I visited an assembly plant that moves parts on cart trains. They want driverless tuggers that follow the 50 mm magnetic tape on their floor, take commands from 125 kHz RFID cards laid along it, and tow the carts. Their own fitters run and mend the fleet. We would build 300 a year, mostly for this group.

**The train.** 1,000 kg at 45 m/min. A spring balance showed 637 N to start it and 294 N to keep it rolling. A shift is 8 hours, with about 40 % of it under way. Bends have 2 m radius. The drawbars stay as they are: hinged, 350 mm above the floor, with an eye of 40 mm bore, 80 mm outside and 20 mm thick, 1 m ahead of the cart's fixed wheels. Workers couple by hand; the vehicle must let go by itself, and keep its train if power fails.

**The site.** Dry, level, sealed concrete with hollows up to 10 mm. Charging docks stand on the left of the lane: power contacts 250 and 308 mm high, two signal contacts at 279 mm, 94 mm apart, 28.8 V and 30 A, pressing with 100 N in all. Most lanes are closed to walkers; in shared aisles ISO 3691-4 applies.

**Limits.** 1,650 mm long, 900 wide, 950 high. The workshop hoist takes 300 kg.

**Repairs.** One person must be able to push a vehicle with a flat battery out of the lane. Two fitters with hand tools should exchange the complete drive in two hours, and isolate the battery without tools.

**Cost.** €6,000 to build. We are a sheet-metal and welding shop with a small machine room. There is no money for press tools, only for a few simple two-part moulds, and we have two welders.

---

**What the train asks**

I take the vehicle itself at 230 kg, rolling with some 45 N. Starting therefore takes 637 + 45 = 682 N at the floor, and running takes 339 N. At 0.75 m/s that is 255 W at the wheels, or about 360 W from the battery at 70 % efficiency. Under way for 40 % of the time, with 35 W for electronics, the average is 180 W, or 1,440 Wh a shift.

Two sealed 12 V 75 Ah lead-acid batteries in series hold 1,800 Wh. Lithium would save much of their 47 kg, but costs several times as much, and the €6,000 aim decides against it. The docks top them up between runs.

**Steering and driving**

A single steered drive wheel needs a steering motor. A driven pair fixed to the body needs swivelling wheels at the tail, and then the train swings the tail about. I put two driven wheels on one unit that pivots ahead of the middle, and fix the rear wheels. The difference in wheel speed steers the unit, with no third motor, and the rear wheels hold the tail. The tape sensor sits on the unit's front, 25 mm above the floor, and turns with it. The card reader hangs under the nose on an aluminium bracket, which keeps steel away from its aerial.

The treads are 150 mm in diameter, at a track of 320 mm. Starting asks 682 × 0.075 / 2 = 26 N m of each wheel and running asks 13. A 200 W brushless motor with a 25:1 planetary gearbox and a 54:45 gear pair gives 17 N m rated and 40 peak. The motors lie side by side between the side plates, one ahead of the axle and one behind, which keeps the unit narrow enough to turn between the rails. The wheel corners sweep a radius of 200 mm; the rail webs stand at 210.

The pivot is a bolted crossed roller bearing with an open bore for the cables. A 104-tooth ring turns an absolute encoder through a 32-tooth acetal gear, and rubber buffers end the swing at ±90°.

**Grip without ballast**

The drive unit and the plate that carries it weigh about 53 kg by estimate, 520 N on the wheels. At a friction of 0.6 that grips 312 N, less than half of what starting needs. Ballast would eat into the hoist's 300 kg. Four coil springs press the unit down instead: each gives 2.6 N/mm × 85 mm = 220 N, 880 N together. The wheels then carry 1,400 N and grip 840 N. In a 10 mm hollow the springs lose about 100 N and the grip is still 780 N.

The lift plate runs on four hardened 25 mm rods hanging from a 12 mm bridge. Two ball bushes in each housing sit 119 mm apart. The lower ones are loaded most: 682 × 289.5 / 119 / 4 = 415 N each if they share equally, against 980 N rated. Across the unit, a rocker of ±3° lets both wheels carry alike.

**A dead vehicle**

With a flat battery the spring brakes stay closed and drag with 400 N, too much for one person. So the drive wheels leave the floor. A worm gear motor turns a crank of 22 mm throw, whose roller raises a yoke on the lift plate by 30 mm. The vehicle then rolls on its four idle wheels. The worm holds the load by itself and can be wound with a socket wrench through the right side.

At half stroke, springs and weight make 1,480 N × 0.022 m = 33 N m, against 48 rated. With a tenth more for the drag of bushes and cables it is 36, within the rating.

**Holding and dropping the carts**

The 40 mm eye suggests a vertical pin. Its spring resists with about 90 N when it is down, and a train leaning on the pin adds friction, so I allow 400 N. That is too much for a small solenoid over 44 mm, and I use a second worm motor and crank, the same as the lift's, and the fitters stock one spare. It needs 400 × 0.022 = 9 N m. A spring holds the 32 mm pin up, so a power failure in service leaves the train coupled. The eye slides up a bronze collar into a V-shaped stop that seats it over the pin, and a 10 mm tongue above keeps it from climbing off. A sensor reports the pin only when it is fully up.

In a 2 m bend the first drawbar stands at about 35°. The starting pull then puts 637 × sin 35° × 785/700 = 410 N sideways on the rear wheels. By my weight estimate they carry 840 N at that moment and hold 500.

**Two weldments**

Stamped panels are out without press tools. Frame and shell are mostly laser-cut sheet, bent or rolled where needed: 4 mm channel rails 155 mm deep, and a 2 mm shell with a 3 mm deck. They are separate weldments, so each welder has a jig of his own and the shell can come off. The hitch's collar locates the shell and its feet have slots, because welded parts scatter.

Plates that carry bearings are 12 mm laser blanks, milled where bearings and neighbouring plates seat. Wheel gears and pinions are C45, hobbed and induction hardened. The polyurethane treads are moulded onto cast iron hubs, whose grooves and holes key them. Treads, foam bumper and ABS gear guards are the only moulded pieces. Castors, motors, ball bushes and switchgear are bought.

**Power, stops and cables**

Nickel-plated copper bars and pads lie flush in a pocket in the left side, at the docks' heights. A blocking diode keeps the battery off the bars. Under the hatch, a 50 A connector isolates the battery by hand.

Two stop buttons and a ribbon switch in the bumper open a safety relay, which closes the brakes. The nearest zone of the nose scanner has a relay of its own and reaches 1 m ahead.

The drive unit's cables are clipped below the pivot's bore and again at the control plate, with 0.6 m free between. Torsion cable for 180° a metre takes 108° there, more than the 90° swing.

**Assembly and repair**

The frame gets its wheels, hitch and wired control plate first. Then the fitted shell is lowered over the pin. The drive module is built on the bench: the housings go onto their rods, and only then is the lift plate screwed to them, so the rods line them up. The lift plate, the module's widest piece, measures 408 mm between rails 420 apart, so the module enters from below. It hangs on four M8 screws. To exchange it, the fitters unplug its cables and open their clip on the control plate, hoist the vehicle, lower its frame onto four stands and the drive wheels into a cradle, undo those screws from below, and hoist the vehicle clear of the module. So nobody works under a hanging load, and the module can't tip off its two wheels; the cradle has to be designed and built before the first delivery. It must bear the side plates ahead of and behind the axle, since on the wheels alone only the brakes would keep the module upright. Batteries, hatch and tower cover come last.

**Against the note**

- 1,000 kg, 637 N start: met on dry concrete if it gives the assumed friction of 0.6, which is to be measured there. In a 10 mm hollow it needs a friction of 682 / 1,300 = 0.52, or 682 / 1,254 = 0.54 with treads worn by 4 mm, where the springs lose 4 × 2.6 × 14 = 146 N, so a wet floor may stop it.
- 45 m/min: met with new treads, at 95 wheel turns a minute of 120 × 45/54 = 100 rated. Treads worn by 4 mm need 101, so the motors' speed on a low battery has to be settled with their maker.
- 8 hours: to be tested. A shift takes 80 % of the nominal charge, so aged batteries will depend on the docks.
- 2 m bends: met at 35°. The tail holds to about 40°, so tighter bends are for light trains.
- 10 mm hollows: met with new treads, as the unit drops 14 mm. With a drop of 11 mm, the deepest hollows would be out of reach once the drive treads had worn by more than 1 mm. So the yoke's legs and the guide rods are long enough for 14 mm, which allows 4 mm of wear, and the unit still lifts by 44 − 14 = 30; to be tested with worn treads. The side plates clear the floor by 13.5 mm, but by only 9.5 after that wear, and would touch the rim of a steep hollow: the treads must be changed at 3 mm or the plates trimmed.
- Size: met, 1,484 × 802 × 843 mm over stop button and grommet.
- 300 kg: met; the drawn parts add up to some 250, more than the 230 first assumed; to be weighed.
- Drawbars, automatic release, docks: met. The eye lies 346 to 366 mm high under a tongue at 382, the pin sinks to 346, and the contacts stand at 250, 279 and 308 mm.
- Pushing with a flat battery: to be tested. The vehicle alone rolls with some 45 N once its lift is wound up by hand. A coupled train must first be freed by pressing the pin down through the tongue's hole, against 90 N. The rod for this stands in the eye too: unless one person can slip the eye over the pin's rim and draw the rod out, the hitch's worm needs a wrench opening like the lift's. The lift motor's torque is to be tested too.
- Drive exchange in two hours: missed until there is a cradle, whose height has to be worked out together with that of the stands; then to be tested. Battery isolation without tools: met.
- ISO 3691-4 in shared aisles: missed. The scanner has no safety rating, chosen for cost, and the bumper gives only about 40 mm. Such aisles need a rated scanner, or 0.1 m/s. I choose the scanner, rated to PL d: its room in the nose, its zones and its price, which weighs on the €6,000, have to be settled before release. In closed lanes the brakes' 400 N and the 339 N of rolling resistance stop the loaded train in ½ × 1,250 × 0.75² / 739 = 0.48 m; with reaction that is about 0.7 m of the 1 m zone; to be tested.
- Tape and cards: reading at 45 m/min is to be tested.
- 300 a year: not shown; the two welders' hours per vehicle have to be worked out.
- €6,000: not costed; to be priced before release. Lead-acid batteries, sheet without press tools, bought castors and one type of worm motor serve it.

Two of these changes are not yet drawn: the model still has the unrated scanner, and it lacks the cradle.

design.py (build123d, millimetres) builds the pieces and their assembly, and ends with product, the parts list, where each made piece names the folder of its shop programs. Its other words: bodies: what moves as one, the first standing still; joins: how the copies of a body hold; joints: a tree, each at 0 in the pose drawn; stops: copies that meet at the end of a range; couples: gears, screws, belts and cables; followers: pushed along until they touch; rolls: how it runs on the floor; springs: their two ends; cables: drawn only; order: each copy with the way it comes from, and how far; show: about six seconds of the product at work; along: threaded on before the wire is fixed; carries: the load of its use; yearly: how many are made in a year; spec: the ratings, loads, sizes and flows of such a product; drives: what moves each axis; tolerances: datums, sizes and fits that matter, by piece. Part 1 of 5:

FILE: design.py
"""Tape-guided towing AGV: welded frame and shell, sprung differential drive unit on a pivot, pop-up tow pin."""

from math import acos, asin, atan2, cos, degrees, hypot, radians, sin, sqrt, tan

from build123d import *


# ---------------------------------------------------------------- body
WIDTH = 800
HALF = WIDTH / 2
SKIN = 2
INNER = HALF - SKIN
SKIRT_Z = 65
DECK_Z = 395
DECK_T = 3
UNDER_DECK = DECK_Z - DECK_T
TOP_Z = 843
TOWER_X = 265
TAIL_X = 1270
TAIL_R = 50
ARCH_X, ARCH_R, ARCH_FILLET = 200, 100, 8

NOSE_R = 700
NOSE_X = sqrt(NOSE_R**2 - HALF**2)  # centre of the nose's arc
NOSE_ANGLE = degrees(asin(INNER / NOSE_R))
SLOT_Z0, SLOT_Z1 = 146, 235
RIB_Z = (SLOT_Z1, 600)  # upper rib
RIB_HOLE_X = -25
LIGHT_Z, LIGHT_H, LIGHT_T, LIGHT_ANGLE, LIGHT_LEDS = 518, 14, 7, 34.5, 84
LIGHT_LEAD_ANGLE = -30
BUMPER_Z, BUMPER_H, BUMPER_DEEP, BUMPER_END = 117, 44, 74, 398
BUMPER_RIBS, BUMPER_STEP, BUMPER_NOSE_R = (26, 34), 1, 17
BUMPER_RAIL_H, BUMPER_RAIL_T, BUMPER_RAIL_ANGLE = 32, 6, 33
BUMPER_SCREW_ANGLES = (-30, -18, -6, 6, 18, 30)
BUMPER_END_WALL, BUMPER_BEAD = 6, (4, 1.5)  # the bead inside the tip presses the ribbon
RIBBON_OUT, RIBBON_H, RIBBON_T, RIBBON_ANGLE = 60, 16, 4, 30.5  # the switch lies in the bumper's tip
CORE_T, CORE_GAP, CORE_END = 20, 12, 388  # the ribbon's lead runs back between the two cores
BUMPER_GROMMET = (12, 8, 16)  # hole, bore, flange
BOOT_D, BOOT_HOLE = 7, 9  # moulded on the leads of light and ribbon

BROW_Z = 727  # the console's face at x = 0
SLOPE = 33.7
CONSOLE_TOP = 205  # up the slope from x = 0
CONSOLE = Plane((0, 0, BROW_Z), (cos(radians(SLOPE)), 0, sin(radians(SLOPE))), (-sin(radians(SLOPE)), 0, cos(radians(SLOPE))))
SCREEN_AT, METER_AT = (50, 0), (50, 240)
STOP_AT, SELECTOR_AT = (90, 130), (10, -130)
RESET_AT, START_AT = (10, 130), (90, -130)
SCREEN_BEZEL, SCREEN_GLASS, SCREEN_CASE, SCREEN_STUDS = (102, 166, 3), (53, 104), (78, 140, 32), (88, 152)
METER_BEZEL, METER_GLASS, METER_CASE, METER_STUDS = (33, 61, 3), (14, 47), (24, 38, 20), 51
OPERATOR_HOLE = 22.3  # IEC 60947-5-1, D22
OPERATOR_BEZEL, OPERATOR_H, OPERATOR_CAP, OPERATOR_DEEP = 29.5, 11, 23, 42
OPERATOR_TAB_PITCH = (8, 6)

SEAM_X, SEAM_W = 172, 5
SEAL_LIP, SEAL_BENT = 10, 1.2  # the cover bends the lip down by this much
COVER_T, COVER_GAP = 1.5, 5
GASKET_T = 7  # before the cover squeezes it
SEAL_Z = TOP_Z - 5
COVER_SCREWS = [(y, z) for y in (-384, 384) for z in (430, 620, 810)]
TOWER_FRAME_T, TOWER_FRAME_W, TOWER_FRAME_Z = 3, 30, 388
TOWER_FOOT_X, TOWER_FOOT_W = 240, 40
SHELL_SLOT = (14, 9)  # for the M6 screws between shell and rails
RELEASE_AT = (250, 680)  # the brake release key on the back of the tower
REAR_STOP_AT = (290, 330)  # a second stop button in the rear wall, beside the hitch

HATCH_X, HATCH_L, HATCH_W, HATCH_GAP = 770, 300, 500, 1
HATCH_GRIP, HATCH_GRIP_AT = (60, 24), (-100, 215)  # finger slot, beside the batteries
NOTCH_X, NOTCH_W, NOTCH_R, NOTCH_Z, NOTCH_FLOOR_T = 1120, 350, 20, 340, 3
TONGUE_W, TONGUE_T, TONGUE_HOLE = 100, 10, 34
TONGUE_ROOT = (66, 220)
PIN_X = 1195
EYE_D, EYE_PLAY = 80, 2  # outside of the drawbar's 40 mm eye, and its room in the stop
EYE_STOP_ANGLE, EYE_STOP_W, EYE_STOP_H, EYE_STOP_T = 110, 80, 15, 6

CHARGE_X, CHARGE_Z = HATCH_X, 279
POCKET_L, POCKET_H, POCKET_DEEP = 200, 110, 15
CHARGE_FACE, CHARGE_RAMP, CHARGE_T = (170, 80), 13, 14
BAR_L, PAD_L, CONTACT_W, CONTACT_T = 136, 42, 18, 10
BAR_PITCH, PAD_PITCH, CONTACT_PLAY = 58, 94, 0.4
BAR_SCREWS, PAD_SCREWS = (-PAD_PITCH / 2, PAD_PITCH / 2), (0,)
CHARGE_SCREWS = (154, BAR_PITCH)
SLEEVE_D = 8  # carries the current through the plate
SCANNER_X, SCANNER_W, SCANNER_SCREWS = -67, 50, 40

# ---------------------------------------------------------------- frame
FRAME_T = 4
FRAME_X, RAIL_END = SKIN + 4, 1185  # the frame stands clear of the shell, which the tow pin's collar locates
RAIL_Y, RAIL_Z0, RAIL_Z1 = 210, 155, 310
RAIL_FLANGE, RAIL_PAD = 60, 104
RAIL_HOLE_Y = 238
CASTOR_X, REAR_X, IDLER_Y = 156, 1110, 268
GUSSETS_X = [x - 15 for x in (CASTOR_X, REAR_X)]
MEMBER_FLANGE = 48
TRAY_L, TRAY_Z, TRAY_T, TRAY_LIP = 274, 125, 3, 25
BEARER_X, BEARER_FLANGE, BEARER_LEDGE, BEARER_SCREW_X = 165, 15, 10, 130  # from the hatch's middle
BEAM_T, BEAM_W, BEAM_X, BEAM_END_X = 6, 2 * RAIL_Y, 1115, 1250
BEAM_Z = NOTCH_Z - NOTCH_FLOOR_T
REAR_SCREWS = [(1150, y) for y in (-110, 110)]
POST_X, POST_Y, POST, POST_WALL, POST_TOP = 100, 240, 40, 3, 715
BATTERY = (260, 168, 211)
BATTERY_POLES = (100, 55)
STRAP_W, STRAP_PAD, PAD_SQUEEZE = 50, (30, 8), 2.5
FUSE, FUSE_SCREWS = (24, 70, 22), 36
READER_X, READER = 84, (45, 110, 25)
READER_Z, READER_PITCH, BRACKET_T, BRACKET_X, BRACKET_W = 60, 80, 3, 32, 110
STATIC_AT = (950, 190)
CLIPS_X, CLIP_Z = (340, 490, 800), 225
SMALL_CLIP, LOOM_CLIP, GUIDE_LOOP = 12, 18, 25  # bores: the first two grip their bundles, the third only guides
CLIP_UP = {bore: bore / 2 + 2.2 for bore in (SMALL_CLIP, LOOM_CLIP, GUIDE_LOOP)}  # the middle of the loop over its seat
CLIP_REACH = {bore: bore / 2 + 12.5 for bore in CLIP_UP}  # and from its screw
GROMMET_HOLE, RAIL_GROMMET_AT = 20, (1010, 240)
LEADS_X = 715  # where the battery's connector lies, and its leads cross the left rail
CONNECTOR, CONNECTOR_NOSE, CONNECTOR_SCREWS, CONNECTOR_Y = (35, 48, 16), 15, 19, -60  # one half of a 50 A battery connector

# ---------------------------------------------------------------- drive unit, about the pivot
PIVOT_X, PIVOT_RANGE = 410, 90
WHEEL_D, WHEEL_W, TREAD_T, TRACK = 150, 50, 8, 320
RIM_GROOVE, RIM_GROOVES, RIM_KEY, RIM_KEYS = (8, 2), (-12, 12), (7, 4), 8  # width and depth, places; holes in each groove's floor
AXLE_Z = WHEEL_D / 2
PLATE_T = 12
CHEEK_Y = 96  # inner faces of the side plates
CARRIER_L, CARRIER_Z, REBATE, SKID = 300, (36, 152), 2, 1
END_W, END_X, END_SCREWS_Z = 220, CARRIER_L / 2 - REBATE + PLATE_T, (60, 138)
ROCKER_Z, ROCKER_RANGE, ROCKER_PLAY = 120, 3, 0.3  # 3 degrees are 17 mm across the track
ROCKER_D, ROCKER_SPIGOT, ROCKER_COLLAR_T = 20, 16, 2.2
ROCKER_BUSH_L, ROCKER_BUSH_WALL, ROCKER_FLANGE = 11.5, 1.5, 30  # flanged composite bush 20 x 23 x 11.5
ROCKER_SEAT = ROCKER_D + 2 * ROCKER_BUSH_WALL
HANGER_X = END_X + ROCKER_BUSH_WALL + ROCKER_PLAY + ROCKER_COLLAR_T  # inner faces of the hangers
HANGER_W, HANGER_SCREWS = 110, (-45, -15, 15, 45)
TOP_PLATE, TOP_PLATE_Z = (2 * (HANGER_X + REBATE), 150), 165
UNDER_TOP_PLATE = TOP_PLATE_Z - PLATE_T
END_PLATE_Z = (25, ROCKER_Z + (UNDER_TOP_PLATE - ROCKER_Z) * cos(radians(ROCKER_RANGE)) - TOP_PLATE[1] / 2 * sin(radians(ROCKER_RANGE)))  # its top edge is the rocker's stop
GUIDE_SENSOR, GUIDE_SCREWS = (17, 180, 40), 140
MODULE, GEAR_TEETH, PINION_TEETH, BACKLASH = 2, 54, 45, 0.15
GEAR_CENTRES, MOTOR_UP = MODULE * (GEAR_TEETH + PINION_TEETH) / 2, 24
MOTOR_AT = (sqrt(GEAR_CENTRES**2 - MOTOR_UP**2), MOTOR_UP)  # from the axle
MOTOR_FRAME, MOTOR_L, MOTOR_PILOT, MOTOR_PCD, MOTOR_SHAFT, MOTOR_KEY = 80, 186, 50, 70, 20, 6
GEARBOX_RATIO, MOTOR_NM = 25, 0.64
GEAR_OFF, GEAR_W, PINION_W = 15, 17, 18  # from the side plate's inner face
PINION_HUB, PINION_HUB_L = 36, 5
HUB_SPIGOT, HUB_BOSS, HUB_PCD, HUB_RECESS = 64, 96, 82, 104
HUB_L = TRACK / 2 + WHEEL_W / 2 - CHEEK_Y - GEAR_OFF
BORE_6205, OD_6205, W_6205 = 25, 52, 15
SPACER_L, SPACER_D, AXLE_D = 18, 32, 32
BEARING_OFF = (PLATE_T + SPACER_L, PLATE_T + 2 * SPACER_L + W_6205)
BEARING_RELIEF = 0.5  # the hub's shoulder is shorter than the spacer, so the axle's screw doesn't load the balls
AXLE_HALF = CHEEK_Y + BEARING_OFF[1] + W_6205 - 2  # short of the stack, which its washer clamps
GUARD_WALL, GUARD_GAP, GUARD_H, GUARD_EAR, GUARD_DRAFT = 2.5, 2, 25, 3, 1.5
GUARD_CAP, GUARD_CAP_H = 34, 11
GUARD_SCREWS = ((-58, 40), (-67, -16), (128, -27))

SLEW_BORE, SLEW_OD, SLEW_W, SLEW_PITCH, SLEW_INNER_PCD, SLEW_OUTER_PCD = 55, 120, 15, 85, 65, 105
CABLE_BORE = 44
RING_MODULE, RING_TEETH, SENSOR_TEETH, RING_W = 1.5, 104, 32, 7
RING_PILOT, RING_BOSS = 54, 76
SLEW_Z = TOP_PLATE_Z + RING_W + 1
ENCODER_X = -RING_MODULE * (RING_TEETH + SENSOR_TEETH) / 2
ENCODER_PILOT, ENCODER_SHAFT, ENCODER_SCREWS = 20, 8, 40
SENSOR_HUB, SENSOR_H = 24, 18
BUFFER_R, BUFFER_D, BUFFER_H = 100, 20, 15
BUFFER_ANGLE = PIVOT_RANGE + 2 * degrees(asin(BUFFER_D / 2 / BUFFER_R))
PIVOT_CLIP_Z, CABLE_BRACKET_T, CABLE_BRACKET_SCREWS = 134, 2, ((40, 26), (40, 42))

# ---------------------------------------------------------------- suspension and lift
THROW, CRANK_T, CRANK_HUB, CRANK_R = 22, 21, 18, 11
CRANK_BOSS = (20, 3)  # under the roller: yoke and pin foot pass the crank's face 4 and 4.5 clear
ROLLER_D, ROLLER_W, ROLLER_STUD, ROLLER_THREAD = 26, 12, (10, 23), (1, 12)  # KR 26: stud diameter, length; thread pitch, length
DROOP = 14  # a 10 mm hollow and 4 mm of wear on the treads
LIFT = 2 * THROW - DROOP
CRANK_POSE = degrees(asin(1 - DROOP / THROW))  # both cranks stand this far from level
OVERTRAVEL = 5  # lets the crank pass its dead centre
SLEW_RECESS, SLEW_PLAY = 2, 0.04
LIFT_Z0 = SLEW_Z + SLEW_W - SLEW_RECESS
LIFT_Z1 = LIFT_Z0 + PLATE_T
RODS, ROD_D, ROD_SEAT, ROD_THREAD = (316, 334), 25, (25.04, 6), (12, 24)  # the rods stand outside the circle that the wheels sweep
LIFT_LOBE, LIFT_WAIST, LIFT_SCALLOP, LIFT_BORE = 37, (260, 230), 130, 92
BRIDGE, BRIDGE_Z, BRIDGE_T, BRIDGE_BOLTS = (380, 400), 360, 12, (180, 370)  # narrower than the frame: the module leaves downward
BRIDGE_WINDOW, BRIDGE_WINDOW_X = (140, 260), -45
LEDGE_L, LEDGE_T, LEDGE_Y = 220, 8, (170, 228)
BUSH_D, BUSH_L = 40, 59  # linear ball bush 25 x 40 x 59
CIRCLIP_T, CIRCLIP_GROOVE, CIRCLIP_SLOT, CIRCLIP_EDGE = 1.75, 42.5, 1.85, 4  # DIN 472, 40
HOUSING_D, HOUSING_BORE, HOUSING_SEAT_L, HOUSING_FLANGE, HOUSING_FLANGE_T, HOUSING_PCD = 48, 34, 65, 72, 10, 60
FLANGE_SEAT = (80, 1)  # diameter and depth of the four spot faces in the lift plate, which are milled in one plane
HOUSING_BASE = LIFT_Z1 - FLANGE_SEAT[1]
HOUSING_Z = (-62, BRIDGE_Z - LIFT - OVERTRAVEL - HOUSING_BASE)  # from the flange's seat; its ends are the suspension's stops
ROD_Z = HOUSING_BASE + HOUSING_Z[0] - DROOP
ROD_L = BRIDGE_Z + ROD_SEAT[1] - ROD_Z
STOP_WASHER = (13.5, 44, 4)
# The four springs press with 880 N: the drive wheels grip 1.3 times the starting pull, and spin before the front castors lift.
LIFT_SPRING = dict(wire=4.5, outer=59, active_coils=10, free_length=238, fitted_length=BRIDGE_Z - HOUSING_BASE - HOUSING_FLANGE_T)
GUIDE_LOOP_X = 262
WORM_BOX, WORM_TOP, WORM_CENTRES = (100, 121.5, 71), 71.5, 40  # a worm gearbox of size 040
WORM_FLANGE, WORM_FLANGE_T, WORM_PILOT, WORM_PCD, WORM_FOOT = 87, 4, 60, 75, (70, 60)
WORM_MOTOR_D, WORM_MOTOR_END, WORM_SHAFT, WORM_KEY, WORM_SHAFT_L = 60, 185, 18, 6, 34
ROLLER_SEAT = WORM_SHAFT_L + CRANK_BOSS[1]  # from the motor's flange
WORM_MIDDLE = WORM_FLANGE_T + WORM_BOX[2] / 2  # the worm's axis, behind the flange
WORM_FACE, LIFT_SHAFT_Y, LIFT_SHAFT_Z = 44, 20, BRIDGE_Z - WORM_TOP  # of the lift motor, from the pivot
HAND_CRANK_AT = (PIVOT_X + WORM_FACE + WORM_MIDDLE, LIFT_SHAFT_Z + WORM_CENTRES)  # a socket wrench reaches the lift's worm here, from the right
YOKE_LEGS, YOKE_LEG, YOKE_BAR, YOKE_CORNER = 150, 26, 22, 12
YOKE_H = LIFT_SHAFT_Z - THROW * sin(radians(CRANK_POSE)) + ROLLER_D / 2 - LIFT_Z1

# ---------------------------------------------------------------- hitch
PIN_D, PIN_PLAY = 32, 0.1
PIN_UP, PIN_DOWN = DROOP, LIFT
PIN_BUSH_SEAT, PIN_COLLAR, PIN_COLLAR_H = 40, 56, 9
GUIDE_Z0, GUIDE_BODY, GUIDE_PILOT, GUIDE_FLANGE, GUIDE_FLANGE_T, GUIDE_PCD = 275, 52, PIN_COLLAR, 96, 10, 80  # the pressed-in bush passes the beam's hole
FOOT_Z, FOOT_T = GUIDE_Z0 - PIN_UP, 8
PIN_L = BEAM_Z + PIN_COLLAR_H + PIN_DOWN - FOOT_Z
FOOT_TAIL_Y, FOOT_TAIL_W = -52, 12
PIN_SENSOR_AT, PIN_SENSOR, PIN_SENSOR_GAP = (-75, GUIDE_Z0), (12, 45), 2  # it sees the pin's foot only at the top of the stroke
PIN_SENSOR_X = BEAM_X + BEAM_T + 7
HITCH_SHAFT_Z = FOOT_Z + ROLLER_D / 2 - THROW * sin(radians(CRANK_POSE))
PIN_BUFFER = 30
SEAT_Z = FOOT_Z - FOOT_T - 2.5 - 10 - PIN_DOWN - PIN_BUFFER  # under washer, screw head, stroke and buffer
SEAT_W, SEAT_SCREWS, SEAT_SCREW_UP = 80, 56, 28
PIN_SPRING = dict(wire=2.5, outer=37, active_coils=8, free_length=120, fitted_length=FOOT_Z - FOOT_T - SEAT_Z)

# ---------------------------------------------------------------- control plate (y, z)
RIVET_NUT_HOLE, RIVET_NUT_HEAD = 9, (13, 1.5)
PANEL_X, PANEL_T, PANEL_Y, PANEL_Z = POST_X + POST / 2 + RIVET_NUT_HEAD[1], 2, (-365, 300), (370, 710)
PANEL_FACE = PANEL_X + PANEL_T
PANEL_SCREWS_Z = (390, 690)
PANEL_TAB, PANEL_CLIP_Z = (100, 275), 290  # width and lower end of the tab that holds the drive unit's cables
DIN_Y, DIN_Z, DIN_L, DIN_SCREWS = -135, 600, 450, 390  # EN 60715 TH 35 x 7.5
DIN_GEAR = {  # y, width, depth
    "Main breaker": (-336, 36, 70), "Plus terminal": (-302, 28, 50), "Minus terminal": (-272, 28, 50), "Supply fuses": (-234, 44, 65),
    "Charge contactor": (-188, 45, 75), "Charge diode": (-145, 36, 70), "Manual terminal": (-115, 22, 50), "Safety relay": (-80, 45, 100),
    "Drive contactor": (-33, 45, 75), "Drive fuses": (10, 36, 65), "Scanner relay": (41, 23, 100), "DC converter": (71, 32, 90)}
DIN_GEAR_H, DIN_WAYS = 80, (25, 40)  # depths of the two rows of wire entries
DIN_COLUMNS = {name: (-1.5, -0.5, 0.5, 1.5) if name == "Safety relay" else (-1, 1) for name in DIN_GEAR}  # of wire entries, in quarters of the width
DRIVERS_AT, DRIVER, DRIVER_SCREWS = ((-80, 440), (80, 440)), (118, 76, 34), 108
DRIVER_PLUGS = {  # along its edge; upper or lower edge
    "STO": (-36, 1), "supply": (-12, 1), "manual": (12, 1), "CAN": (36, 1), "motor": (0, -1), "encoder": (-35, -1), "release": (35, -1)}
DRIVER_PLUG_H = 15
BUZZER_AT, BUZZER_SCREWS = (235, 440), 50
BOARD_AT, BOARD, BOARD_T, BOARD_HOLES, STANDOFF_H = (185, 600), (160, 110), 1.6, (150, 100), 10
BOARD_PLUGS = {  # on the board
    "logic supply": (-71, 18), "motor supply": (71, 0), "lift motor": (71, 26), "hitch motor": (71, -19),
    "charge coil": (-58, 47), "safety status": (-44, 47), "selector": (-28, 47), "start": (-12, 47), "scanner status": (2, 47), "screen": (19, 47),
    "light": (36, 47), "scanner": (52, 47), "pin sensor": (-35, -32), "dock": (-60, -47), "left driver": (-43, -47), "right driver": (-24, -47),
    "guide sensor": (-5, -47), "pivot encoder": (14, -47), "reader": (33, -47), "buzzer": (50, -47)}
LOAD_PLUGS, LOAD_SOCKET_H = ("charge coil", "light", "buzzer", "pin sensor"), 8.5  # 24 V on Micro-Fit 3.0, which no XH plug of a contact or the bus fits

LEAD_IN = 0.5  # chamfer at the mouth of a seat
END_THREAD, PLATE_THREAD, CONTACT_THREAD = (10, 20), (4, 9), (4, 6)  # size, depth
PLUG_L = 8
CLINCH_NUT = {4: (5.4, 7.9, 2), 6: (8.7, 11, 4)}  # hole, body, height
CLINCH_STANDOFF = {3: 4.2, 5: 7.1}  # hole
CLEARANCE = {3: 3.4, 4: 4.5, 5: 5.5, 6: 6.6, 8: 9, 10: 11, 12: 13.5}
PITCH = {3: 0.5, 4: 0.7, 5: 0.8, 6: 1, 8: 1.25, 10: 1.5, 12: 1.75, 22: 1.5}
UP = (Align.CENTER, Align.CENTER, Align.MIN)
DOWN = (Align.CENTER, Align.CENTER, Align.MAX)


# ================================================================ shared sketches
def grid(dx, dy):
    return [(x * dx / 2, y * dy / 2) for x in (-1, 1) for y in (-1, 1)]


def ring(pcd, count, start=0):
    return [(pcd / 2 * cos(a), pcd / 2 * sin(a)) for a in (radians(start + 360 * k / count) for k in range(count))]


def outline(points, plane=Plane.XY):
    """A closed outline through (x, y) corners; a third number is that corner's radius."""
    with BuildSketch() as sketch:
        Polygon(*[p[:2] for p in points], align=None)
        for x, y, radius in (p for p in points if len(p) == 3):
            fillet(sketch.vertices().sort_by_distance((x, y, 0))[0], radius)
    return plane * sketch.sketch


def folded(points, t, plane):
    """The section of a bent sheet: thickness t to the left of the path, with inside radii of t unless a corner gives its own."""
    path = [Vector(*p[:2]) for p in points]
    ways = [(b - a).normalized() for a, b in zip(path, path[1:])]
    lefts = [Vector(-w.Y, w.X) for w in ways]
    near, far = [points[0]], [tuple(path[0] + lefts[0] * t)[:2]]
    for k in range(1, len(path) - 1):
        radius = points[k][2] if len(points[k]) == 3 else t
        turns_left = ways[k - 1].cross(ways[k]).Z > 0
        corner = path[k] + (lefts[k - 1] + lefts[k]) * (t / (1 + lefts[k - 1].dot(lefts[k])))
        near.append((path[k].X, path[k].Y, radius + t * turns_left))
        far.append((corner.X, corner.Y, radius + t * (not turns_left)))
    return outline(near + [points[-1], tuple(path[-1] + lefts[-1] * t)[:2]] + far[::-1], plane)


def turned(profile):
    """The half section of a round piece, from (radius, z) corners."""
    return outline(profile, Plane.XZ)


def drilled(d, depth):
    """A blind hole going down from z = 0, with the drill's point."""
    return revolve(turned([(0, 0), (d / 2, 0), (d / 2, -depth), (0, -depth - d / 2 * tan(radians(31)))]), Axis.Z, mode=Mode.PRIVATE)


def tapped(d, depth):
    """A blind thread going down from z = 0, with its core hole three pitches deeper."""
    core, floor = (d - PITCH[d]) / 2, -depth - 3 * PITCH[d]
    return revolve(turned([(0, 0), (d / 2, 0), (d / 2, -depth), (core, -depth), (core, floor), (0, floor - core * tan(radians(20)))]), Axis.Z, mode=Mode.PRIVATE)


def lead_ins(d, points, z, size=LEAD_IN):
    """What chamfers the mouths of seats in the face at z; the face at z = 0 looks down."""
    return [Pos(x, y, z) * Rot(180 * (z != 0), 0, 0) * Solid.make_cone(d / 2 + size, d / 2, size) for x, y in points]


def plug(place, wide, thick):
    """A keyed plug in its socket, standing out along z."""
    with BuildPart() as body:
        with BuildSketch():
            RectangleRounded(wide, thick, 1.5)
            with Locations((0, thick / 2)):
                Rectangle(3, 3)  # key and latch
        extrude(amount=PLUG_L)
    return place * body.part


def gear_outline(module, teeth):
    """Involute teeth of 20 degrees, the first on +x."""
    pitch, pressure = module * teeth / 2, radians(20)
    base, tip, root = pitch * cos(pressure), pitch + module, pitch - 1.25 * module
    half = radians(90 / teeth) - BACKLASH / 2 / pitch + tan(pressure) - pressure

    def flank(r, tooth, side):
        roll = acos(min(base / r, 1))
        angle = radians(360 * tooth / teeth) + side * (half - tan(roll) + roll)
        return r * cos(angle), r * sin(angle)

    with BuildSketch() as sketch:
        with BuildLine():
            for k in range(teeth):
                ThreePointArc(*[flank(r, k, -1) for r in (root, pitch, tip)])
                RadiusArc(flank(tip, k, -1), flank(tip, k, 1), -tip)
                ThreePointArc(*[flank(r, k, 1) for r in (tip, pitch, root)])
                RadiusArc(flank(root, k, 1), flank(root, k + 1, -1), -root)
        make_face()
    return sketch.sketch


def on_nose(angle, z=0, out=0):
    """A place on the nose, about the centre of its arc, with z pointing outward."""
    return Rot(0, 0, angle) * Pos(-NOSE_R - out, 0, z) * Rot(0, -90, 0)


def nose_section(points, angle):
    """A section in (distance out from the nose, z), turned back to the start of its sweep."""
    return outline([(-NOSE_R - p[0], *p[1:]) for p in points], Plane.XZ.rotated((0, 0, -angle)))


def nose_strip(inside, outside, z0, z1, angle):
    return nose_section([(inside, z0), (outside, z0), (outside, z1), (inside, z1)], angle)


def under_console(x):
    return BROW_Z + x * tan(radians(SLOPE)) - SKIN / cos(radians(SLOPE))


# ================================================================ shell
def side_outline():
    top = TOP_Z - COVER_T
    shoulder = (top - under_console(0)) / tan(radians(SLOPE))
    with BuildSketch() as sketch:
        Polygon((-SKIN, SKIRT_Z), (TAIL_X - TAIL_R, SKIRT_Z), (TAIL_X - TAIL_R, UNDER_DECK), (TOWER_X, UNDER_DECK), (TOWER_X, top),
                (shoulder, top), (-SKIN, under_console(-SKIN)), align=None)
        with Locations((ARCH_X, SKIRT_Z)):
            Circle(ARCH_R, mode=Mode.SUBTRACT)
        fillet(sketch.vertices().sort_by_distance((ARCH_X, SKIRT_Z, 0))[:2], ARCH_FILLET)
    return sketch.sketch


def make_right_side():
    with BuildPart() as side:
        extrude(side_outline(), SKIN, dir=(0, 0, 1))
        with Locations(HAND_CRANK_AT):
            Hole(GROMMET_HOLE / 2)
    return side.part


def make_left_side():
    with BuildPart() as side:
        extrude(side_outline(), SKIN, dir=(0, 0, 1))
        with Locations((CHARGE_X, CHARGE_Z)):
            Box(POCKET_L, POCKET_H, SKIN, align=UP, mode=Mode.SUBTRACT)
    return side.part


def make_nose_skin():
    """Rolled; its top edge follows the console's underside."""
    with BuildPart() as blank:
        revolve(nose_strip(-SKIN, 0, SLOT_Z1, BROW_Z, NOSE_ANGLE), Axis.Z, 2 * NOSE_ANGLE)
        split(bisect_by=Plane((-NOSE_X, 0, under_console(0) + 0.45), z_dir=CONSOLE.z_dir), keep=Keep.BOTTOM)
    with BuildPart() as skin:
        thicken(blank.faces().filter_by(GeomType.CYLINDER).sort_by(Axis.X)[0], -SKIN)
        with Locations(on_nose(LIGHT_LEAD_ANGLE, LIGHT_Z)):
            Cylinder(BOOT_HOLE / 2, 4 * SKIN, mode=Mode.SUBTRACT)  # for the light's lead
    return skin.part


def make_nose_band():
    with BuildPart() as band:
        revolve(nose_strip(-SKIN, 0, SKIRT_Z, SLOT_Z0, NOSE_ANGLE), Axis.Z, 2 * NOSE_ANGLE)
        with Locations(*[on_nose(a, BUMPER_Z) for a in BUMPER_SCREW_ANGLES]):
            Cylinder(CLEARANCE[5] / 2 + 0.25, 4 * SKIN, mode=Mode.SUBTRACT)
        with Locations(on_nose(0, BUMPER_Z)):
            Cylinder(BUMPER_GROMMET[0] / 2, 4 * SKIN, mode=Mode.SUBTRACT)
    return band.part


def nose_segment():
    with BuildSketch() as sketch:
        with Locations((NOSE_X, 0)):
            Circle(NOSE_R - SKIN)
        with Locations((SKIN, 0)):
            Rectangle(NOSE_R, 2 * (NOSE_R - SKIN) * sin(radians(NOSE_ANGLE)), align=(Align.MAX, Align.CENTER), mode=Mode.INTERSECT)
    return sketch.sketch


def make_nose_rib():
    with BuildPart() as rib:
        extrude(nose_segment(), SKIN)
        with Locations((RIB_HOLE_X, 0)):
            Hole(GROMMET_HOLE / 2)
    return rib.part


def make_slot_floor():
    with BuildPart() as floor:
        extrude(nose_segment(), SKIN)
        with Locations((SCANNER_X, 0)):
            with GridLocations(SCANNER_SCREWS, SCANNER_SCREWS, 2, 2):
                Hole(CLEARANCE[4] / 2)
    return floor.part


def make_slot_wall():
    with BuildPart() as wall:
        with BuildSketch():
            with Locations((0, SLOT_Z0)):
                Rectangle(2 * INNER, SLOT_Z1 - SLOT_Z0, align=(Align.CENTER, Align.MIN))
        extrude(amount=SKIN)
    return wall.part


def make_console():
    stretch = 1 / cos(radians(SLOPE))
    with BuildPart() as console:
        with BuildSketch():
            with Locations((NOSE_X * stretch, 0)):
                Ellipse(NOSE_R * stretch, NOSE_R)
            with Locations((CONSOLE_TOP, 0)):
                Rectangle(NOSE_R, WIDTH, align=(Align.MAX, Align.CENTER), mode=Mode.INTERSECT)
            with Locations(STOP_AT, SELECTOR_AT, RESET_AT, START_AT):
                Circle(OPERATOR_HOLE / 2, mode=Mode.SUBTRACT)
            with Locations(SCREEN_AT):
                Rectangle(SCREEN_CASE[0] + 1, SCREEN_CASE[1] + 1, mode=Mode.SUBTRACT)
                with GridLocations(*SCREEN_STUDS, 2, 2):
                    Circle(CLEARANCE[4] / 2, mode=Mode.SUBTRACT)
            with Locations(METER_AT):
                Rectangle(METER_CASE[0] + 1, METER_CASE[1] + 1, mode=Mode.SUBTRACT)
                with GridLocations(0, METER_STUDS, 1, 2):
                    Circle(CLEARANCE[4] / 2, mode=Mode.SUBTRACT)
        extrude(amount=-SKIN)
    return console.part


def make_tower_beam():
    """An angle under the console's upper edge; it carries the seal."""
    with BuildPart() as beam:
        extrude(folded([(30, 0), (0, 0), (0, -25)], SKIN, Plane.XZ), INNER, both=True)
    return beam.part


LIP_H, LIP_END = TOP_Z - COVER_T - SEAL_Z, SEAM_W + SEAL_LIP
SEAL_SECTION = [(0, 0), (LIP_END, 0), (LIP_END, 1.5), (SEAM_W + 4, 1.5), (LIP_END, LIP_H + SEAL_BENT - 0.8), (LIP_END, LIP_H + SEAL_BENT), (SEAM_W, 2),
                (SEAM_W, TOP_Z - SEAL_Z), (0, TOP_Z - SEAL_Z)]


def make_console_seal():
    with BuildPart() as seal:
        extrude(outline(SEAL_SECTION, Plane.XZ), INNER, both=True)
    return seal.part


def make_tower_frame():
    """Its two feet stand on the rails."""
    high, sill, foot = TOP_Z - COVER_T, DECK_Z + TOWER_FRAME_W / 2, TOWER_FOOT_X - TOWER_X + TOWER_FRAME_T
    with BuildPart() as frame:
        with BuildSketch():
            with Locations((0, TOWER_FRAME_Z)):
                Rectangle(2 * INNER, high - TOWER_FRAME_Z, align=(Align.CENTER, Align.MIN))
            with Locations((0, sill)):
                RectangleRounded(2 * (INNER - TOWER_FRAME_W), high - TOWER_FRAME_W - sill, 15, align=(Align.CENTER, Align.MIN), mode=Mode.SUBTRACT)
            with Locations(*COVER_SCREWS):
                Circle(CLINCH_STANDOFF[5] / 2, mode=Mode.SUBTRACT)
        extrude(amount=TOWER_FRAME_T)
        leg = [(TOWER_FRAME_Z, TOWER_FRAME_T), (RAIL_Z1, TOWER_FRAME_T), (RAIL_Z1, foot - 15)]
        for side in (-1, 1):
            extrude(folded(leg, TOWER_FRAME_T, Plane.YZ.offset(side * RAIL_HOLE_Y)), TOWER_FOOT_W / 2, both=True)
        with BuildSketch(Plane.XZ.offset(-RAIL_Z1)):
            with Locations((-RAIL_HOLE_Y, foot), (RAIL_HOLE_Y, foot)):
                SlotOverall(*SHELL_SLOT, rotation=90)
        extrude(amount=-TOWER_FRAME_T, mode=Mode.SUBTRACT)
    return frame.part


def make_cover_gasket():
    heights = sorted({z for _, z in COVER_SCREWS})
    with BuildPart() as gasket:
        with BuildSketch():
            with Locations((0, DECK_Z + 1)):
                Rectangle(2 * (HALF - 1 - COVER_SCREWS[-1][0]), TOP_Z - DECK_Z - 5, align=(Align.CENTER, Align.MIN))
            with Locations(*[(0, z) for z in heights]):
                Circle(4, mode=Mode.SUBTRACT)
        extrude(amount=GASKET_T)
    return gasket.part


def make_tower_cover():
    """Cap and back of the tower in one."""
    back = TOWER_X + COVER_GAP + COVER_T
    with BuildPart() as cover:
        extrude(folded([(back, DECK_Z + 1), (back, TOP_Z), (SEAM_X + SEAM_W, TOP_Z)], COVER_T, Plane.XZ), HALF, both=True)
        with BuildSketch(Plane.YZ.offset(back)):
            with Locations(*COVER_SCREWS):
                Circle(3)
            with Locations(RELEASE_AT):
                Circle(OPERATOR_HOLE / 2)
            with Locations((0, 470), (0, 750)):
                with GridLocations(120, 14, 3, 3):
                    SlotOverall(90, 5)  # vents
        extrude(amount=-COVER_T, mode=Mode.SUBTRACT)
    return cover.part


def make_deck():
    half = [(TOWER_X, HALF), (TAIL_X, HALF, TAIL_R), (TAIL_X, NOTCH_W / 2, NOTCH_R), (NOTCH_X, NOTCH_W / 2, NOTCH_R), (NOTCH_X, TONGUE_W / 2), (TAIL_X, TONGUE_W / 2, NOTCH_R)]
    with BuildPart() as deck:
        with BuildSketch():
            add(outline([(p[0], -p[1], *p[2:]) for p in half] + half[::-1]))
            with Locations((HATCH_X, 0)):
                Rectangle(HATCH_L, HATCH_W, mode=Mode.SUBTRACT)
            with Locations((PIN_X, 0)):
                Circle(TONGUE_HOLE / 2, mode=Mode.SUBTRACT)
        extrude(amount=DECK_T)
    return deck.part


def make_hatch():
    """It lies on a ledge along each of its long edges, and is lifted by its slot."""
    with BuildPart() as hatch:
        with BuildSketch():
            RectangleRounded(HATCH_L - 2 * HATCH_GAP, HATCH_W - 2 * HATCH_GAP, 1)
            with Locations(HATCH_GRIP_AT):
                SlotOverall(*HATCH_GRIP, mode=Mode.SUBTRACT)
        extrude(amount=DECK_T)
    return hatch.part


def make_tongue():
    neck, root = NOTCH_X - SKIN - PIN_X, NOTCH_X - SKIN - PIN_X - TONGUE_ROOT[0]
    half = [(root, TONGUE_ROOT[1] / 2, 10), (neck - 2, TONGUE_ROOT[1] / 2, 10), (neck - 2, TONGUE_W / 2), (TAIL_X - PIN_X, TONGUE_W / 2, NOTCH_R)]
    with BuildPart() as tongue:
        extrude(outline([(p[0], -p[1], *p[2:]) for p in half] + half[::-1]), TONGUE_T)
        Hole(TONGUE_HOLE / 2)
    return tongue.part


def make_rear_wall():
    with BuildPart() as wall:
        with BuildSketch():
            RectangleRounded(4 * TAIL_R, WIDTH, TAIL_R, align=(Align.MAX, Align.CENTER))
            offset(amount=-SKIN, mode=Mode.SUBTRACT)
            Rectangle(TAIL_R, WIDTH, align=(Align.MAX, Align.CENTER), mode=Mode.INTERSECT)
        extrude(amount=UNDER_DECK - SKIRT_Z)
        with Locations((0, 0, BEAM_Z - SKIRT_Z)):
            Box(4 * SKIN, NOTCH_W + 2 * NOTCH_R + 20, DECK_Z, align=UP, mode=Mode.SUBTRACT)
        with BuildSketch(Plane.YZ):
            with Locations((REAR_STOP_AT[0], REAR_STOP_AT[1] - SKIRT_Z)):
                Circle(OPERATOR_HOLE / 2)
        extrude(amount=-SKIN, mode=Mode.SUBTRACT)
    return wall.part


def make_notch_lining():
    deep, y, height = TAIL_X - NOTCH_X, NOTCH_W / 2, UNDER_DECK - NOTCH_Z
    path = [(deep, -y - NOTCH_R - 10), (deep, -y, NOTCH_R - SKIN), (0, -y, NOTCH_R), (0, y, NOTCH_R), (deep, y, NOTCH_R - SKIN), (deep, y + NOTCH_R + 10)]
    with BuildPart() as lining:
        extrude(folded(path, SKIN, Plane.XY), height, dir=(0, 0, 1))
        with Locations((0, 0, height)):
            Box(4 * SKIN, TONGUE_W, TONGUE_T, align=DOWN, mode=Mode.SUBTRACT)
    return lining.part


def make_notch_floor():
    """Its hole sits on the pin's collar and locates the shell; it is welded in with a mandrel through this hole and the tongue's."""
    with BuildPart() as floor:
        with BuildSketch():
            with Locations((TAIL_X - PIN_X, 0)):
                Rectangle(TAIL_X - BEAM_X, NOTCH_W + 2 * NOTCH_R + 20, align=(Align.MAX, Align.CENTER))
            Circle(PIN_COLLAR / 2 + 0.2, mode=Mode.SUBTRACT)
            with PolarLocations(GUIDE_PCD / 2, 4):
                Circle(6.5, mode=Mode.SUBTRACT)  # round the guide's screw heads
            with Locations(*[(x - PIN_X, y) for x, y in REAR_SCREWS]):
                Circle(4, mode=Mode.SUBTRACT)
        extrude(amount=NOTCH_FLOOR_T)
    return floor.part


def make_eye_stop():
    """A V under the tongue: pushed into it, the drawbar's eye lies over the pin."""
    half = radians(EYE_STOP_ANGLE / 2)
    apex = -(EYE_D / 2 + EYE_PLAY) / sin(half)
    end = apex + EYE_STOP_W / 2 / tan(half)
    with BuildPart() as stop:
        extrude(folded([(end, -EYE_STOP_W / 2), (apex, 0, 8), (end, EYE_STOP_W / 2)], EYE_STOP_T, Plane.XY), EYE_STOP_H, dir=(0, 0, 1))
    return stop.part


def make_deck_bearer():
    """A channel across the shell: a ledge for the hatch on top, two feet on the rails."""
    height, reach = UNDER_DECK - RAIL_Z1, BEARER_X - BEARER_SCREW_X + 15
    with BuildPart() as bearer:
        extrude(folded([(BEARER_FLANGE - 1, height), (0, height), (0, 0), (BEARER_FLANGE + BEARER_LEDGE, 0)], SKIN, Plane.XZ), INNER, both=True)
        with BuildSketch(Plane.XY.offset(height)):
            with Locations((BEARER_FLANGE - 1, 0)):
                Rectangle(BEARER_LEDGE + 1, HATCH_W + 20, align=(Align.MIN, Align.CENTER))
        extrude(amount=-SKIN)
        with BuildSketch():
            with Locations((BEARER_FLANGE + BEARER_LEDGE, 0)):
                with GridLocations(0, 2 * RAIL_HOLE_Y, 1, 2):
                    Rectangle(reach - BEARER_FLANGE - BEARER_LEDGE, 40, align=(Align.MIN, Align.CENTER))
        extrude(amount=SKIN)
        with BuildSketch():
            with Locations(*[(BEARER_X - BEARER_SCREW_X, y * RAIL_HOLE_Y) for y in (-1, 1)]):
                SlotOverall(*SHELL_SLOT)
        extrude(amount=SKIN, mode=Mode.SUBTRACT)
    return bearer.part


def make_charging_pocket():
    """A tray behind the opening in the left side; z points outward from its floor."""
    rim = POCKET_DEEP - SKIN
    with BuildPart() as pocket:
        for plane, across, along in ((Plane.XZ, POCKET_L / 2, POCKET_H / 2), (Plane.YZ, POCKET_H / 2, POCKET_L / 2)):
            extrude(folded([(across, rim), (across, 0), (-across, 0), (-across, rim)], SKIN, plane), along - 2 * SKIN, both=True)
        with BuildSketch(Plane.XY.offset(SKIN + 0.5)):  # the flanges reach into the corners
            with GridLocations(POCKET_L + SKIN, 0, 2, 1):
                Rectangle(SKIN, POCKET_H - 0.6)
            with GridLocations(0, POCKET_H + SKIN, 1, 2):
                Rectangle(POCKET_L - 0.6, SKIN)
        extrude(amount=rim - SKIN - 0.5)
        with BuildSketch():
            RectangleRounded(PAD_PITCH + 30, BAR_PITCH + 20, 6)  # for the terminals
            with GridLocations(*CHARGE_SCREWS, 2, 2):
                Circle(CLEARANCE[4] / 2)
        extrude(amount=-SKIN, mode=Mode.SUBTRACT)
    return pocket.part


CONTACT_SEAT = POCKET_DEEP - CONTACT_T
SLEEVE_HOLE = SLEEVE_D + 0.5
TERMINALS = grid(PAD_PITCH, BAR_PITCH) + [(-PAD_PITCH / 2, 0), (PAD_PITCH / 2, 0)]


def make_charging_plate():
    with BuildPart() as plate:
        Box(CHARGE_FACE[0] + 2 * CHARGE_RAMP, CHARGE_FACE[1] + 2 * CHARGE_RAMP, CHARGE_T, align=UP)
        chamfer(plate.faces().sort_by(Axis.Z)[-1].edges(), CHARGE_RAMP)
        with BuildSketch(Plane.XY.offset(CONTACT_SEAT)):
            with GridLocations(0, BAR_PITCH, 1, 2):
                SlotOverall(BAR_L + CONTACT_PLAY, CONTACT_W + CONTACT_PLAY)
            with GridLocations(PAD_PITCH, 0, 2, 1):
                SlotOverall(PAD_L + CONTACT_PLAY, CONTACT_W + CONTACT_PLAY)
        extrude(amount=CHARGE_T, mode=Mode.SUBTRACT)
        with Locations(*TERMINALS):
            Hole(SLEEVE_HOLE / 2)
        with Locations(*[Pos(x, y) * Rot(180, 0, 0) for x, y in grid(*CHARGE_SCREWS)]):
            add(tapped(*PLATE_THREAD), mode=Mode.SUBTRACT)
    return plate.part


def contact(length, screws):
    with BuildPart() as bar:
        with BuildSketch():
            SlotOverall(length, CONTACT_W)
        extrude(amount=CONTACT_T)
        with Locations(*[Pos(x, 0) * Rot(180, 0, 0) for x in screws]):
            add(tapped(*CONTACT_THREAD), mode=Mode.SUBTRACT)
    return bar.part


def make_contact_bar():
    return contact(BAR_L, BAR_SCREWS)


def make_contact_pad():
    return contact(PAD_L, PAD_SCREWS)


def bumper_body():
    """The foam without its recess, with a degree of draft toward the front."""
    draft, top, tip = tan(radians(1)), BUMPER_H / 2, BUMPER_DEEP - BUMPER_NOSE_R
    half = [(0, top), *[(u, top - u * draft - (k + step) * BUMPER_STEP) for k, u in enumerate(BUMPER_RIBS) for step in (0, 1)],
            (tip, BUMPER_NOSE_R + BUMPER_STEP), (tip, BUMPER_NOSE_R)]
    sweep = NOSE_ANGLE + 2
    with BuildPart() as body:
        with BuildSketch(Plane.XZ.rotated((0, 0, -sweep))):
            with BuildLine():
                Polyline(*[(-NOSE_R - u, -z) for u, z in half[::-1]], *[(-NOSE_R - u, z) for u, z in half])
                ThreePointArc((-NOSE_R - tip, BUMPER_NOSE_R), (-NOSE_R - BUMPER_DEEP, 0), (-NOSE_R - tip, -BUMPER_NOSE_R))
            make_face()
        revolve(axis=Axis.Z, revolution_arc=2 * sweep)
        ends = [(-NOSE_X, BUMPER_END), (-NOSE_X - 250, BUMPER_END - 250 * draft)]
        extrude(outline(ends + [(x, -y) for x, y in ends[::-1]]), BUMPER_H, both=True, mode=Mode.INTERSECT)
    return body.part


def bumper_recess():
    """The hollow, open to the back: the rail closes it, and its walls of about 6 fold outward as the tip goes in."""
    rail, ribbon, (bead_w, bead_h) = BUMPER_RAIL_H / 2, RIBBON_OUT + RIBBON_T, BUMPER_BEAD
    half = [(-1, rail + 0.1), (BUMPER_RAIL_T, rail - 0.1), (RIBBON_OUT, CORE_T / 2 + 1), (ribbon + bead_h, RIBBON_H / 2 + 0.3), (ribbon + bead_h, bead_w / 2 + 0.5), (ribbon, bead_w / 2)]
    end = BUMPER_END - BUMPER_END_WALL
    with BuildPart() as recess:
        revolve(nose_section(half + [(u, -z) for u, z in half[::-1]], NOSE_ANGLE), Axis.Z, 2 * NOSE_ANGLE)
        ends = [(-NOSE_X, end), (-NOSE_X - 250, end - 250 * tan(radians(1)))]
        extrude(outline(ends + [(x, -y) for x, y in ends[::-1]]), BUMPER_H, both=True, mode=Mode.INTERSECT)
    return recess.part


def make_bumper():
    with BuildPart() as bumper:
        add(bumper_body())
        add(bumper_recess(), mode=Mode.SUBTRACT)
    return bumper.part

def make_bumper_core():
    """One half of the soft filling behind the ribbon: it backs the switch until it trips, and then gives 40 mm."""
    with BuildPart() as core:
        with BuildSketch():
            Circle(NOSE_R + RIBBON_OUT)
            Circle(NOSE_R + BUMPER_RAIL_T, mode=Mode.SUBTRACT)
            with Locations((0, CORE_GAP / 2)):
                Rectangle(2 * NOSE_R, CORE_END - CORE_GAP / 2, align=(Align.MAX, Align.MIN), mode=Mode.INTERSECT)
        extrude(amount=CORE_T / 2, both=True)
    return core.part


def make_bumper_rail():
    with BuildPart() as rail:
        revolve(nose_strip(0, BUMPER_RAIL_T, -BUMPER_RAIL_H / 2, BUMPER_RAIL_H / 2, BUMPER_RAIL_ANGLE), Axis.Z, 2 * BUMPER_RAIL_ANGLE)
        with Locations(*[on_nose(a) for a in BUMPER_SCREW_ANGLES]):
            Cylinder(5 / 2, 4 * BUMPER_RAIL_T, mode=Mode.SUBTRACT)  # M5
        with Locations(on_nose(0)):
            Cylinder(BUMPER_GROMMET[2] / 2 + 1, 4 * BUMPER_RAIL_T, mode=Mode.SUBTRACT)
    return rail.part


# ================================================================ bought parts on the shell
def make_ribbon_switch():
    with BuildPart() as ribbon:
        revolve(nose_strip(RIBBON_OUT, RIBBON_OUT + RIBBON_T, -RIBBON_H / 2, RIBBON_H / 2, RIBBON_ANGLE), Axis.Z, 2 * RIBBON_ANGLE)
        with Locations(on_nose(0, 0, RIBBON_OUT + 1)):
            Cylinder(BOOT_D / 2, RIBBON_T + 1, align=DOWN)
    return ribbon.part


def make_light_strip():
    with BuildPart() as strip:
        revolve(nose_strip(0, LIGHT_T, -LIGHT_H / 2, LIGHT_H / 2, LIGHT_ANGLE), Axis.Z, 2 * LIGHT_ANGLE)
        with Locations(on_nose(LIGHT_LEAD_ANGLE, 0, 1)):
            Cylinder(BOOT_D / 2, 3 * SKIN, align=DOWN)
    return strip.part


def make_led_row():
    step = 2 * LIGHT_ANGLE / LIGHT_LEDS
    with BuildPart() as row:
        revolve(nose_strip(LIGHT_T, LIGHT_T + 0.8, -LIGHT_H / 2, LIGHT_H / 2, LIGHT_ANGLE), Axis.Z, 2 * LIGHT_ANGLE)
        with Locations(*[on_nose(-LIGHT_ANGLE + (k + 0.5) * step, 0, LIGHT_T + 0.4) for k in range(LIGHT_LEDS)]):
            Box(10, 6, 2, align=UP)
    return row.part


def make_scanner():
    with BuildPart() as scanner:
        with BuildSketch():
            RectangleRounded(SCANNER_W, SCANNER_W, 5)
        extrude(amount=35)
        with Locations((0, 0, 35)):
            Cylinder(22, 35, align=UP)  # optical head
        fillet(scanner.edges().sort_by(Axis.Z)[-1], 4)
        with BuildSketch(Plane.YZ.offset(-SCANNER_W / 2)):
            with Locations((0, 17)):
                with GridLocations(18, 14, 2, 2):
                    RectangleRounded(13, 9, 1.5)  # status windows
        extrude(amount=1, mode=Mode.SUBTRACT)
        with GridLocations(SCANNER_SCREWS, SCANNER_SCREWS, 2, 2):
            Cylinder(4 / 2, 10, align=UP, mode=Mode.SUBTRACT)
    return scanner.part


def instrument(bezel, glass, case, studs):
    with BuildPart() as body:
        Box(*bezel, align=UP)
        Box(*case, align=DOWN)
        add(plug(Pos(0, 0, -case[2]) * Rot(180, 0, 0), 12, 10))
        with Locations((0, 0, bezel[2])):
            Box(*glass, 1, align=DOWN, mode=Mode.SUBTRACT)
        with Locations(*studs):
            Cylinder(4 / 2, 8, align=DOWN)  # M4 studs
    return body.part


def instrument_glass(bezel, glass):
    with BuildPart() as pane:
        with Locations((0, 0, bezel[2] - 1)):
            Box(*glass, 0.8, align=UP)
    return pane.part


METER_STUDS_AT = [(0, -METER_STUDS / 2), (0, METER_STUDS / 2)]


def make_touch_screen():
    return instrument(SCREEN_BEZEL, SCREEN_GLASS, SCREEN_CASE, grid(*SCREEN_STUDS))


def make_screen_glass():
    return instrument_glass(SCREEN_BEZEL, SCREEN_GLASS)


def make_battery_meter():
    return instrument(METER_BEZEL, METER_GLASS, METER_CASE, METER_STUDS_AT)


def make_meter_glass():
    return instrument_glass(METER_BEZEL, METER_GLASS)


def operator_body(height):
    """Bezel, M22 barrel and contact block with its tabs."""
    with BuildPart() as body:
        Cylinder(OPERATOR_BEZEL / 2, height, align=UP)
        chamfer(body.edges().sort_by(Axis.Z)[-1], 0.8)
        Cylinder(22 / 2, 14, align=DOWN)
        Cylinder(9.5, OPERATOR_DEEP - 6, align=DOWN)
        with GridLocations(*OPERATOR_TAB_PITCH, 2, 2):
            Box(0.8, 2.8, OPERATOR_DEEP, align=DOWN)
        with Locations((0, 0, 1)):
            Cylinder(OPERATOR_CAP / 2 + 0.1, height, align=UP, mode=Mode.SUBTRACT)
    return body.part


def make_button_body():
    return operator_body(OPERATOR_H)


def make_button_cap():
    with BuildPart() as cap:
        with Locations((0, 0, 5)):
            Cylinder(OPERATOR_CAP / 2, OPERATOR_H - 4.5, align=UP)
        fillet(cap.edges().sort_by(Axis.Z)[-1], 0.8)
    return cap.part


def make_stop_body():
    return operator_body(2)


def make_stop_head():
    with BuildPart() as head:
        revolve(turned([(0, 1.5), (OPERATOR_CAP / 2, 1.5), (OPERATOR_CAP / 2, 5), (15, 5), (15, 14, 2.5), (0, 14)]), Axis.Z)
        with BuildSketch(Plane.XY.offset(14)):
            with PolarLocations(8, 3):
                Polygon((-1, -4), (1, -4), (1, 1), (2.5, 1), (0, 5), (-2.5, 1), (-1, 1), align=None)  # moulded release arrows
        extrude(amount=-0.6, mode=Mode.SUBTRACT)
    return head.part


def make_selector_body():
    return operator_body(OPERATOR_H - 2)


def make_selector_handle():
    with BuildPart() as handle:
        with Locations((0, 0, 1.5)):
            Cylinder(OPERATOR_CAP / 2, OPERATOR_H - 1.5, align=UP)
        with BuildSketch(Plane.XY.offset(OPERATOR_H - 1)):
            RectangleRounded(27, 8, 3)
        extrude(amount=15, taper=3)
    return handle.part


def make_release_barrel():
    """The lock barrel of the keyswitch, with its key out."""
    with BuildPart() as lock:
        with Locations((0, 0, 1)):
            Cylinder(OPERATOR_CAP / 2, OPERATOR_H - 2, align=UP)
        with Locations((0, 0, OPERATOR_H - 1)):
            Box(2, 8, 6, align=DOWN, mode=Mode.SUBTRACT)  # keyway
    return lock.part


# ================================================================ frame
IDLER_BOLTS = [(x + dx, IDLER_Y + dy) for x in (CASTOR_X, REAR_X) for dx, dy in grid(80, 60)]
SHELL_SCREWS_X = (HATCH_X - BEARER_SCREW_X, HATCH_X + BEARER_SCREW_X)
LEAD_CLIP_X = LEADS_X - CLIP_REACH[SMALL_CLIP]
RAIL_NUTS_X = (TOWER_FOOT_X, *SHELL_SCREWS_X, LEAD_CLIP_X, HATCH_X)
RAIL_H = RAIL_Z1 - RAIL_Z0


def make_right_rail():
    """A channel, open outward, with a wide pad in its lower flange over each idle wheel."""
    narrow = 45
    with BuildPart() as rail:
        extrude(folded([(RAIL_FLANGE, RAIL_H), (0, RAIL_H), (0, 0), (narrow, 0)], FRAME_T, Plane.YZ.offset(FRAME_X)), RAIL_END - FRAME_X, dir=(1, 0, 0))
        for x in (CASTOR_X, REAR_X):
            extrude(outline([(x - 70, narrow), (x + 70, narrow), (x + 55, RAIL_PAD, 8), (x - 55, RAIL_PAD, 8)]), FRAME_T, dir=(0, 0, 1))
        with Locations(*[(x, y - RAIL_Y) for x, y in IDLER_BOLTS]):
            Cylinder(CLEARANCE[8] / 2, FRAME_T, align=UP, mode=Mode.SUBTRACT)
        with Locations(*[(x, RAIL_HOLE_Y - RAIL_Y, RAIL_H) for x in RAIL_NUTS_X]):
            Cylinder(CLINCH_NUT[6][0] / 2, FRAME_T, align=DOWN, mode=Mode.SUBTRACT)
        with BuildSketch(Plane.XZ):
            with Locations((STATIC_AT[0], STATIC_AT[1] - RAIL_Z0), *[(x, CLIP_Z - RAIL_Z0) for x in CLIPS_X]):
                Circle(CLINCH_NUT[6][0] / 2)
            with Locations((RAIL_GROMMET_AT[0], RAIL_GROMMET_AT[1] - RAIL_Z0)):
                Circle(GROMMET_HOLE / 2)
        extrude(amount=-FRAME_T, mode=Mode.SUBTRACT)
    return rail.part


def make_left_rail():
    with BuildPart() as rail:
        add(mirror(make_right_rail(), Plane.XZ, mode=Mode.PRIVATE))
    return rail.part


def make_rail_gusset():
    """Stands in the channel over an idle wheel; its cut corners clear the bends."""
    high, corner = RAIL_H - 2 * FRAME_T - 0.5, 6
    with BuildPart() as gusset:
        extrude(outline([(corner, 0), (RAIL_PAD - 10, 0), (RAIL_FLANGE - corner, high), (corner, high), (0, high - corner), (0, corner)]), FRAME_T, dir=(0, 0, 1))
    return gusset.part


def make_bridge_ledge():
    """Stands on a rail; the springs press the bridge up against it."""
    top = BRIDGE_Z + BRIDGE_T + LEDGE_T
    with BuildPart() as ledge:
        extrude(folded([(LEDGE_Y[1], RAIL_Z1), (LEDGE_Y[1], top, 10), (LEDGE_Y[0], top)], LEDGE_T, Plane.YZ), LEDGE_L / 2, both=True)
        with Locations(*[(s * BRIDGE_BOLTS[0] / 2, BRIDGE_BOLTS[1] / 2, top) for s in (-1, 1)]):
            Hole(8 / 2)  # M8
        with BuildSketch(Plane.XZ.offset(-LEDGE_Y[1])):
            with Locations(*[(s * (HAND_CRANK_AT[0] - PIVOT_X), HAND_CRANK_AT[1]) for s in (-1, 1)]):
                Circle(9)  # for the wrench
        extrude(amount=LEDGE_T, mode=Mode.SUBTRACT)
    return ledge.part


def make_front_member():
    with BuildPart() as member:
        extrude(folded([(MEMBER_FLANGE, RAIL_H), (0, RAIL_H), (0, 0), (MEMBER_FLANGE, 0)], FRAME_T, Plane.XZ), RAIL_Y, both=True)
        with Locations(*[(BRACKET_X - FRAME_X, s * READER_PITCH / 2) for s in (-1, 1)]):
            Cylinder(CLINCH_NUT[6][0] / 2, FRAME_T, align=UP, mode=Mode.SUBTRACT)
    return member.part


def make_battery_tray():
    """A deep hat section between the rails; its two walls are the middle crossmembers."""
    x, top = TRAY_L / 2 - TRAY_T, RAIL_Z1 - TRAY_Z
    with BuildPart() as tray:
        extrude(folded([(x + TRAY_LIP, top), (x, top), (x, 0), (-x, 0), (-x, top), (-x - TRAY_LIP, top)], TRAY_T, Plane.XZ), RAIL_Y, both=True)
        with BuildSketch():
            with GridLocations(0, BATTERY[1], 1, 2):
                RectangleRounded(160, 90, 15)  # air and drain
        extrude(amount=-TRAY_T, mode=Mode.SUBTRACT)
    return tray.part


def make_battery_stop():
    with BuildPart() as stop:
        extrude(outline([(-100, 0), (100, 0), (100, 30, 8), (-100, 30, 8)]), TRAY_T)
    return stop.part


STRAP_Z = TRAY_Z + BATTERY[2] + STRAP_PAD[1] - PAD_SQUEEZE
CONNECTOR_HOLES = [(s * CONNECTOR_SCREWS / 2, -CONNECTOR[1] / 2) for s in (-1, 1)]
CONNECTOR_SCREWS_AT = [(LEADS_X - HATCH_X + x, CONNECTOR_Y + y) for x, y in CONNECTOR_HOLES]


def make_battery_strap():
    """With a wing for the battery connector."""
    top, end, knee = STRAP_Z - RAIL_Z1, RAIL_HOLE_Y + 10, RAIL_Y - 10
    tip, y0, y1 = LEADS_X - HATCH_X - CONNECTOR[0] / 2, CONNECTOR_Y - CONNECTOR[1], CONNECTOR_Y + CONNECTOR[1] - CONNECTOR_NOSE
    with BuildPart() as strap:
        extrude(folded([(-end, 0), (-knee, 0), (-knee, top), (knee, top), (knee, 0), (end, 0)], FRAME_T, Plane.YZ), STRAP_W / 2, both=True)
        extrude(outline([(0, y0), (0, y1), (tip, y1, 6), (tip, y0, 6)], Plane.XY.offset(top)), FRAME_T, dir=(0, 0, 1))
        with GridLocations(0, 2 * RAIL_HOLE_Y, 1, 2):
            Hole(3.75)
        with GridLocations(FUSE_SCREWS, 0, 2, 1):
            Hole(4 / 2)  # M4
        with Locations(*CONNECTOR_SCREWS_AT):
            Hole(3 / 2)  # M3
    return strap.part


def make_strap_pad():
    with BuildPart() as pad:
        Box(STRAP_PAD[0], 2 * BATTERY[1] - 10, STRAP_PAD[1], align=UP)
    return pad.part
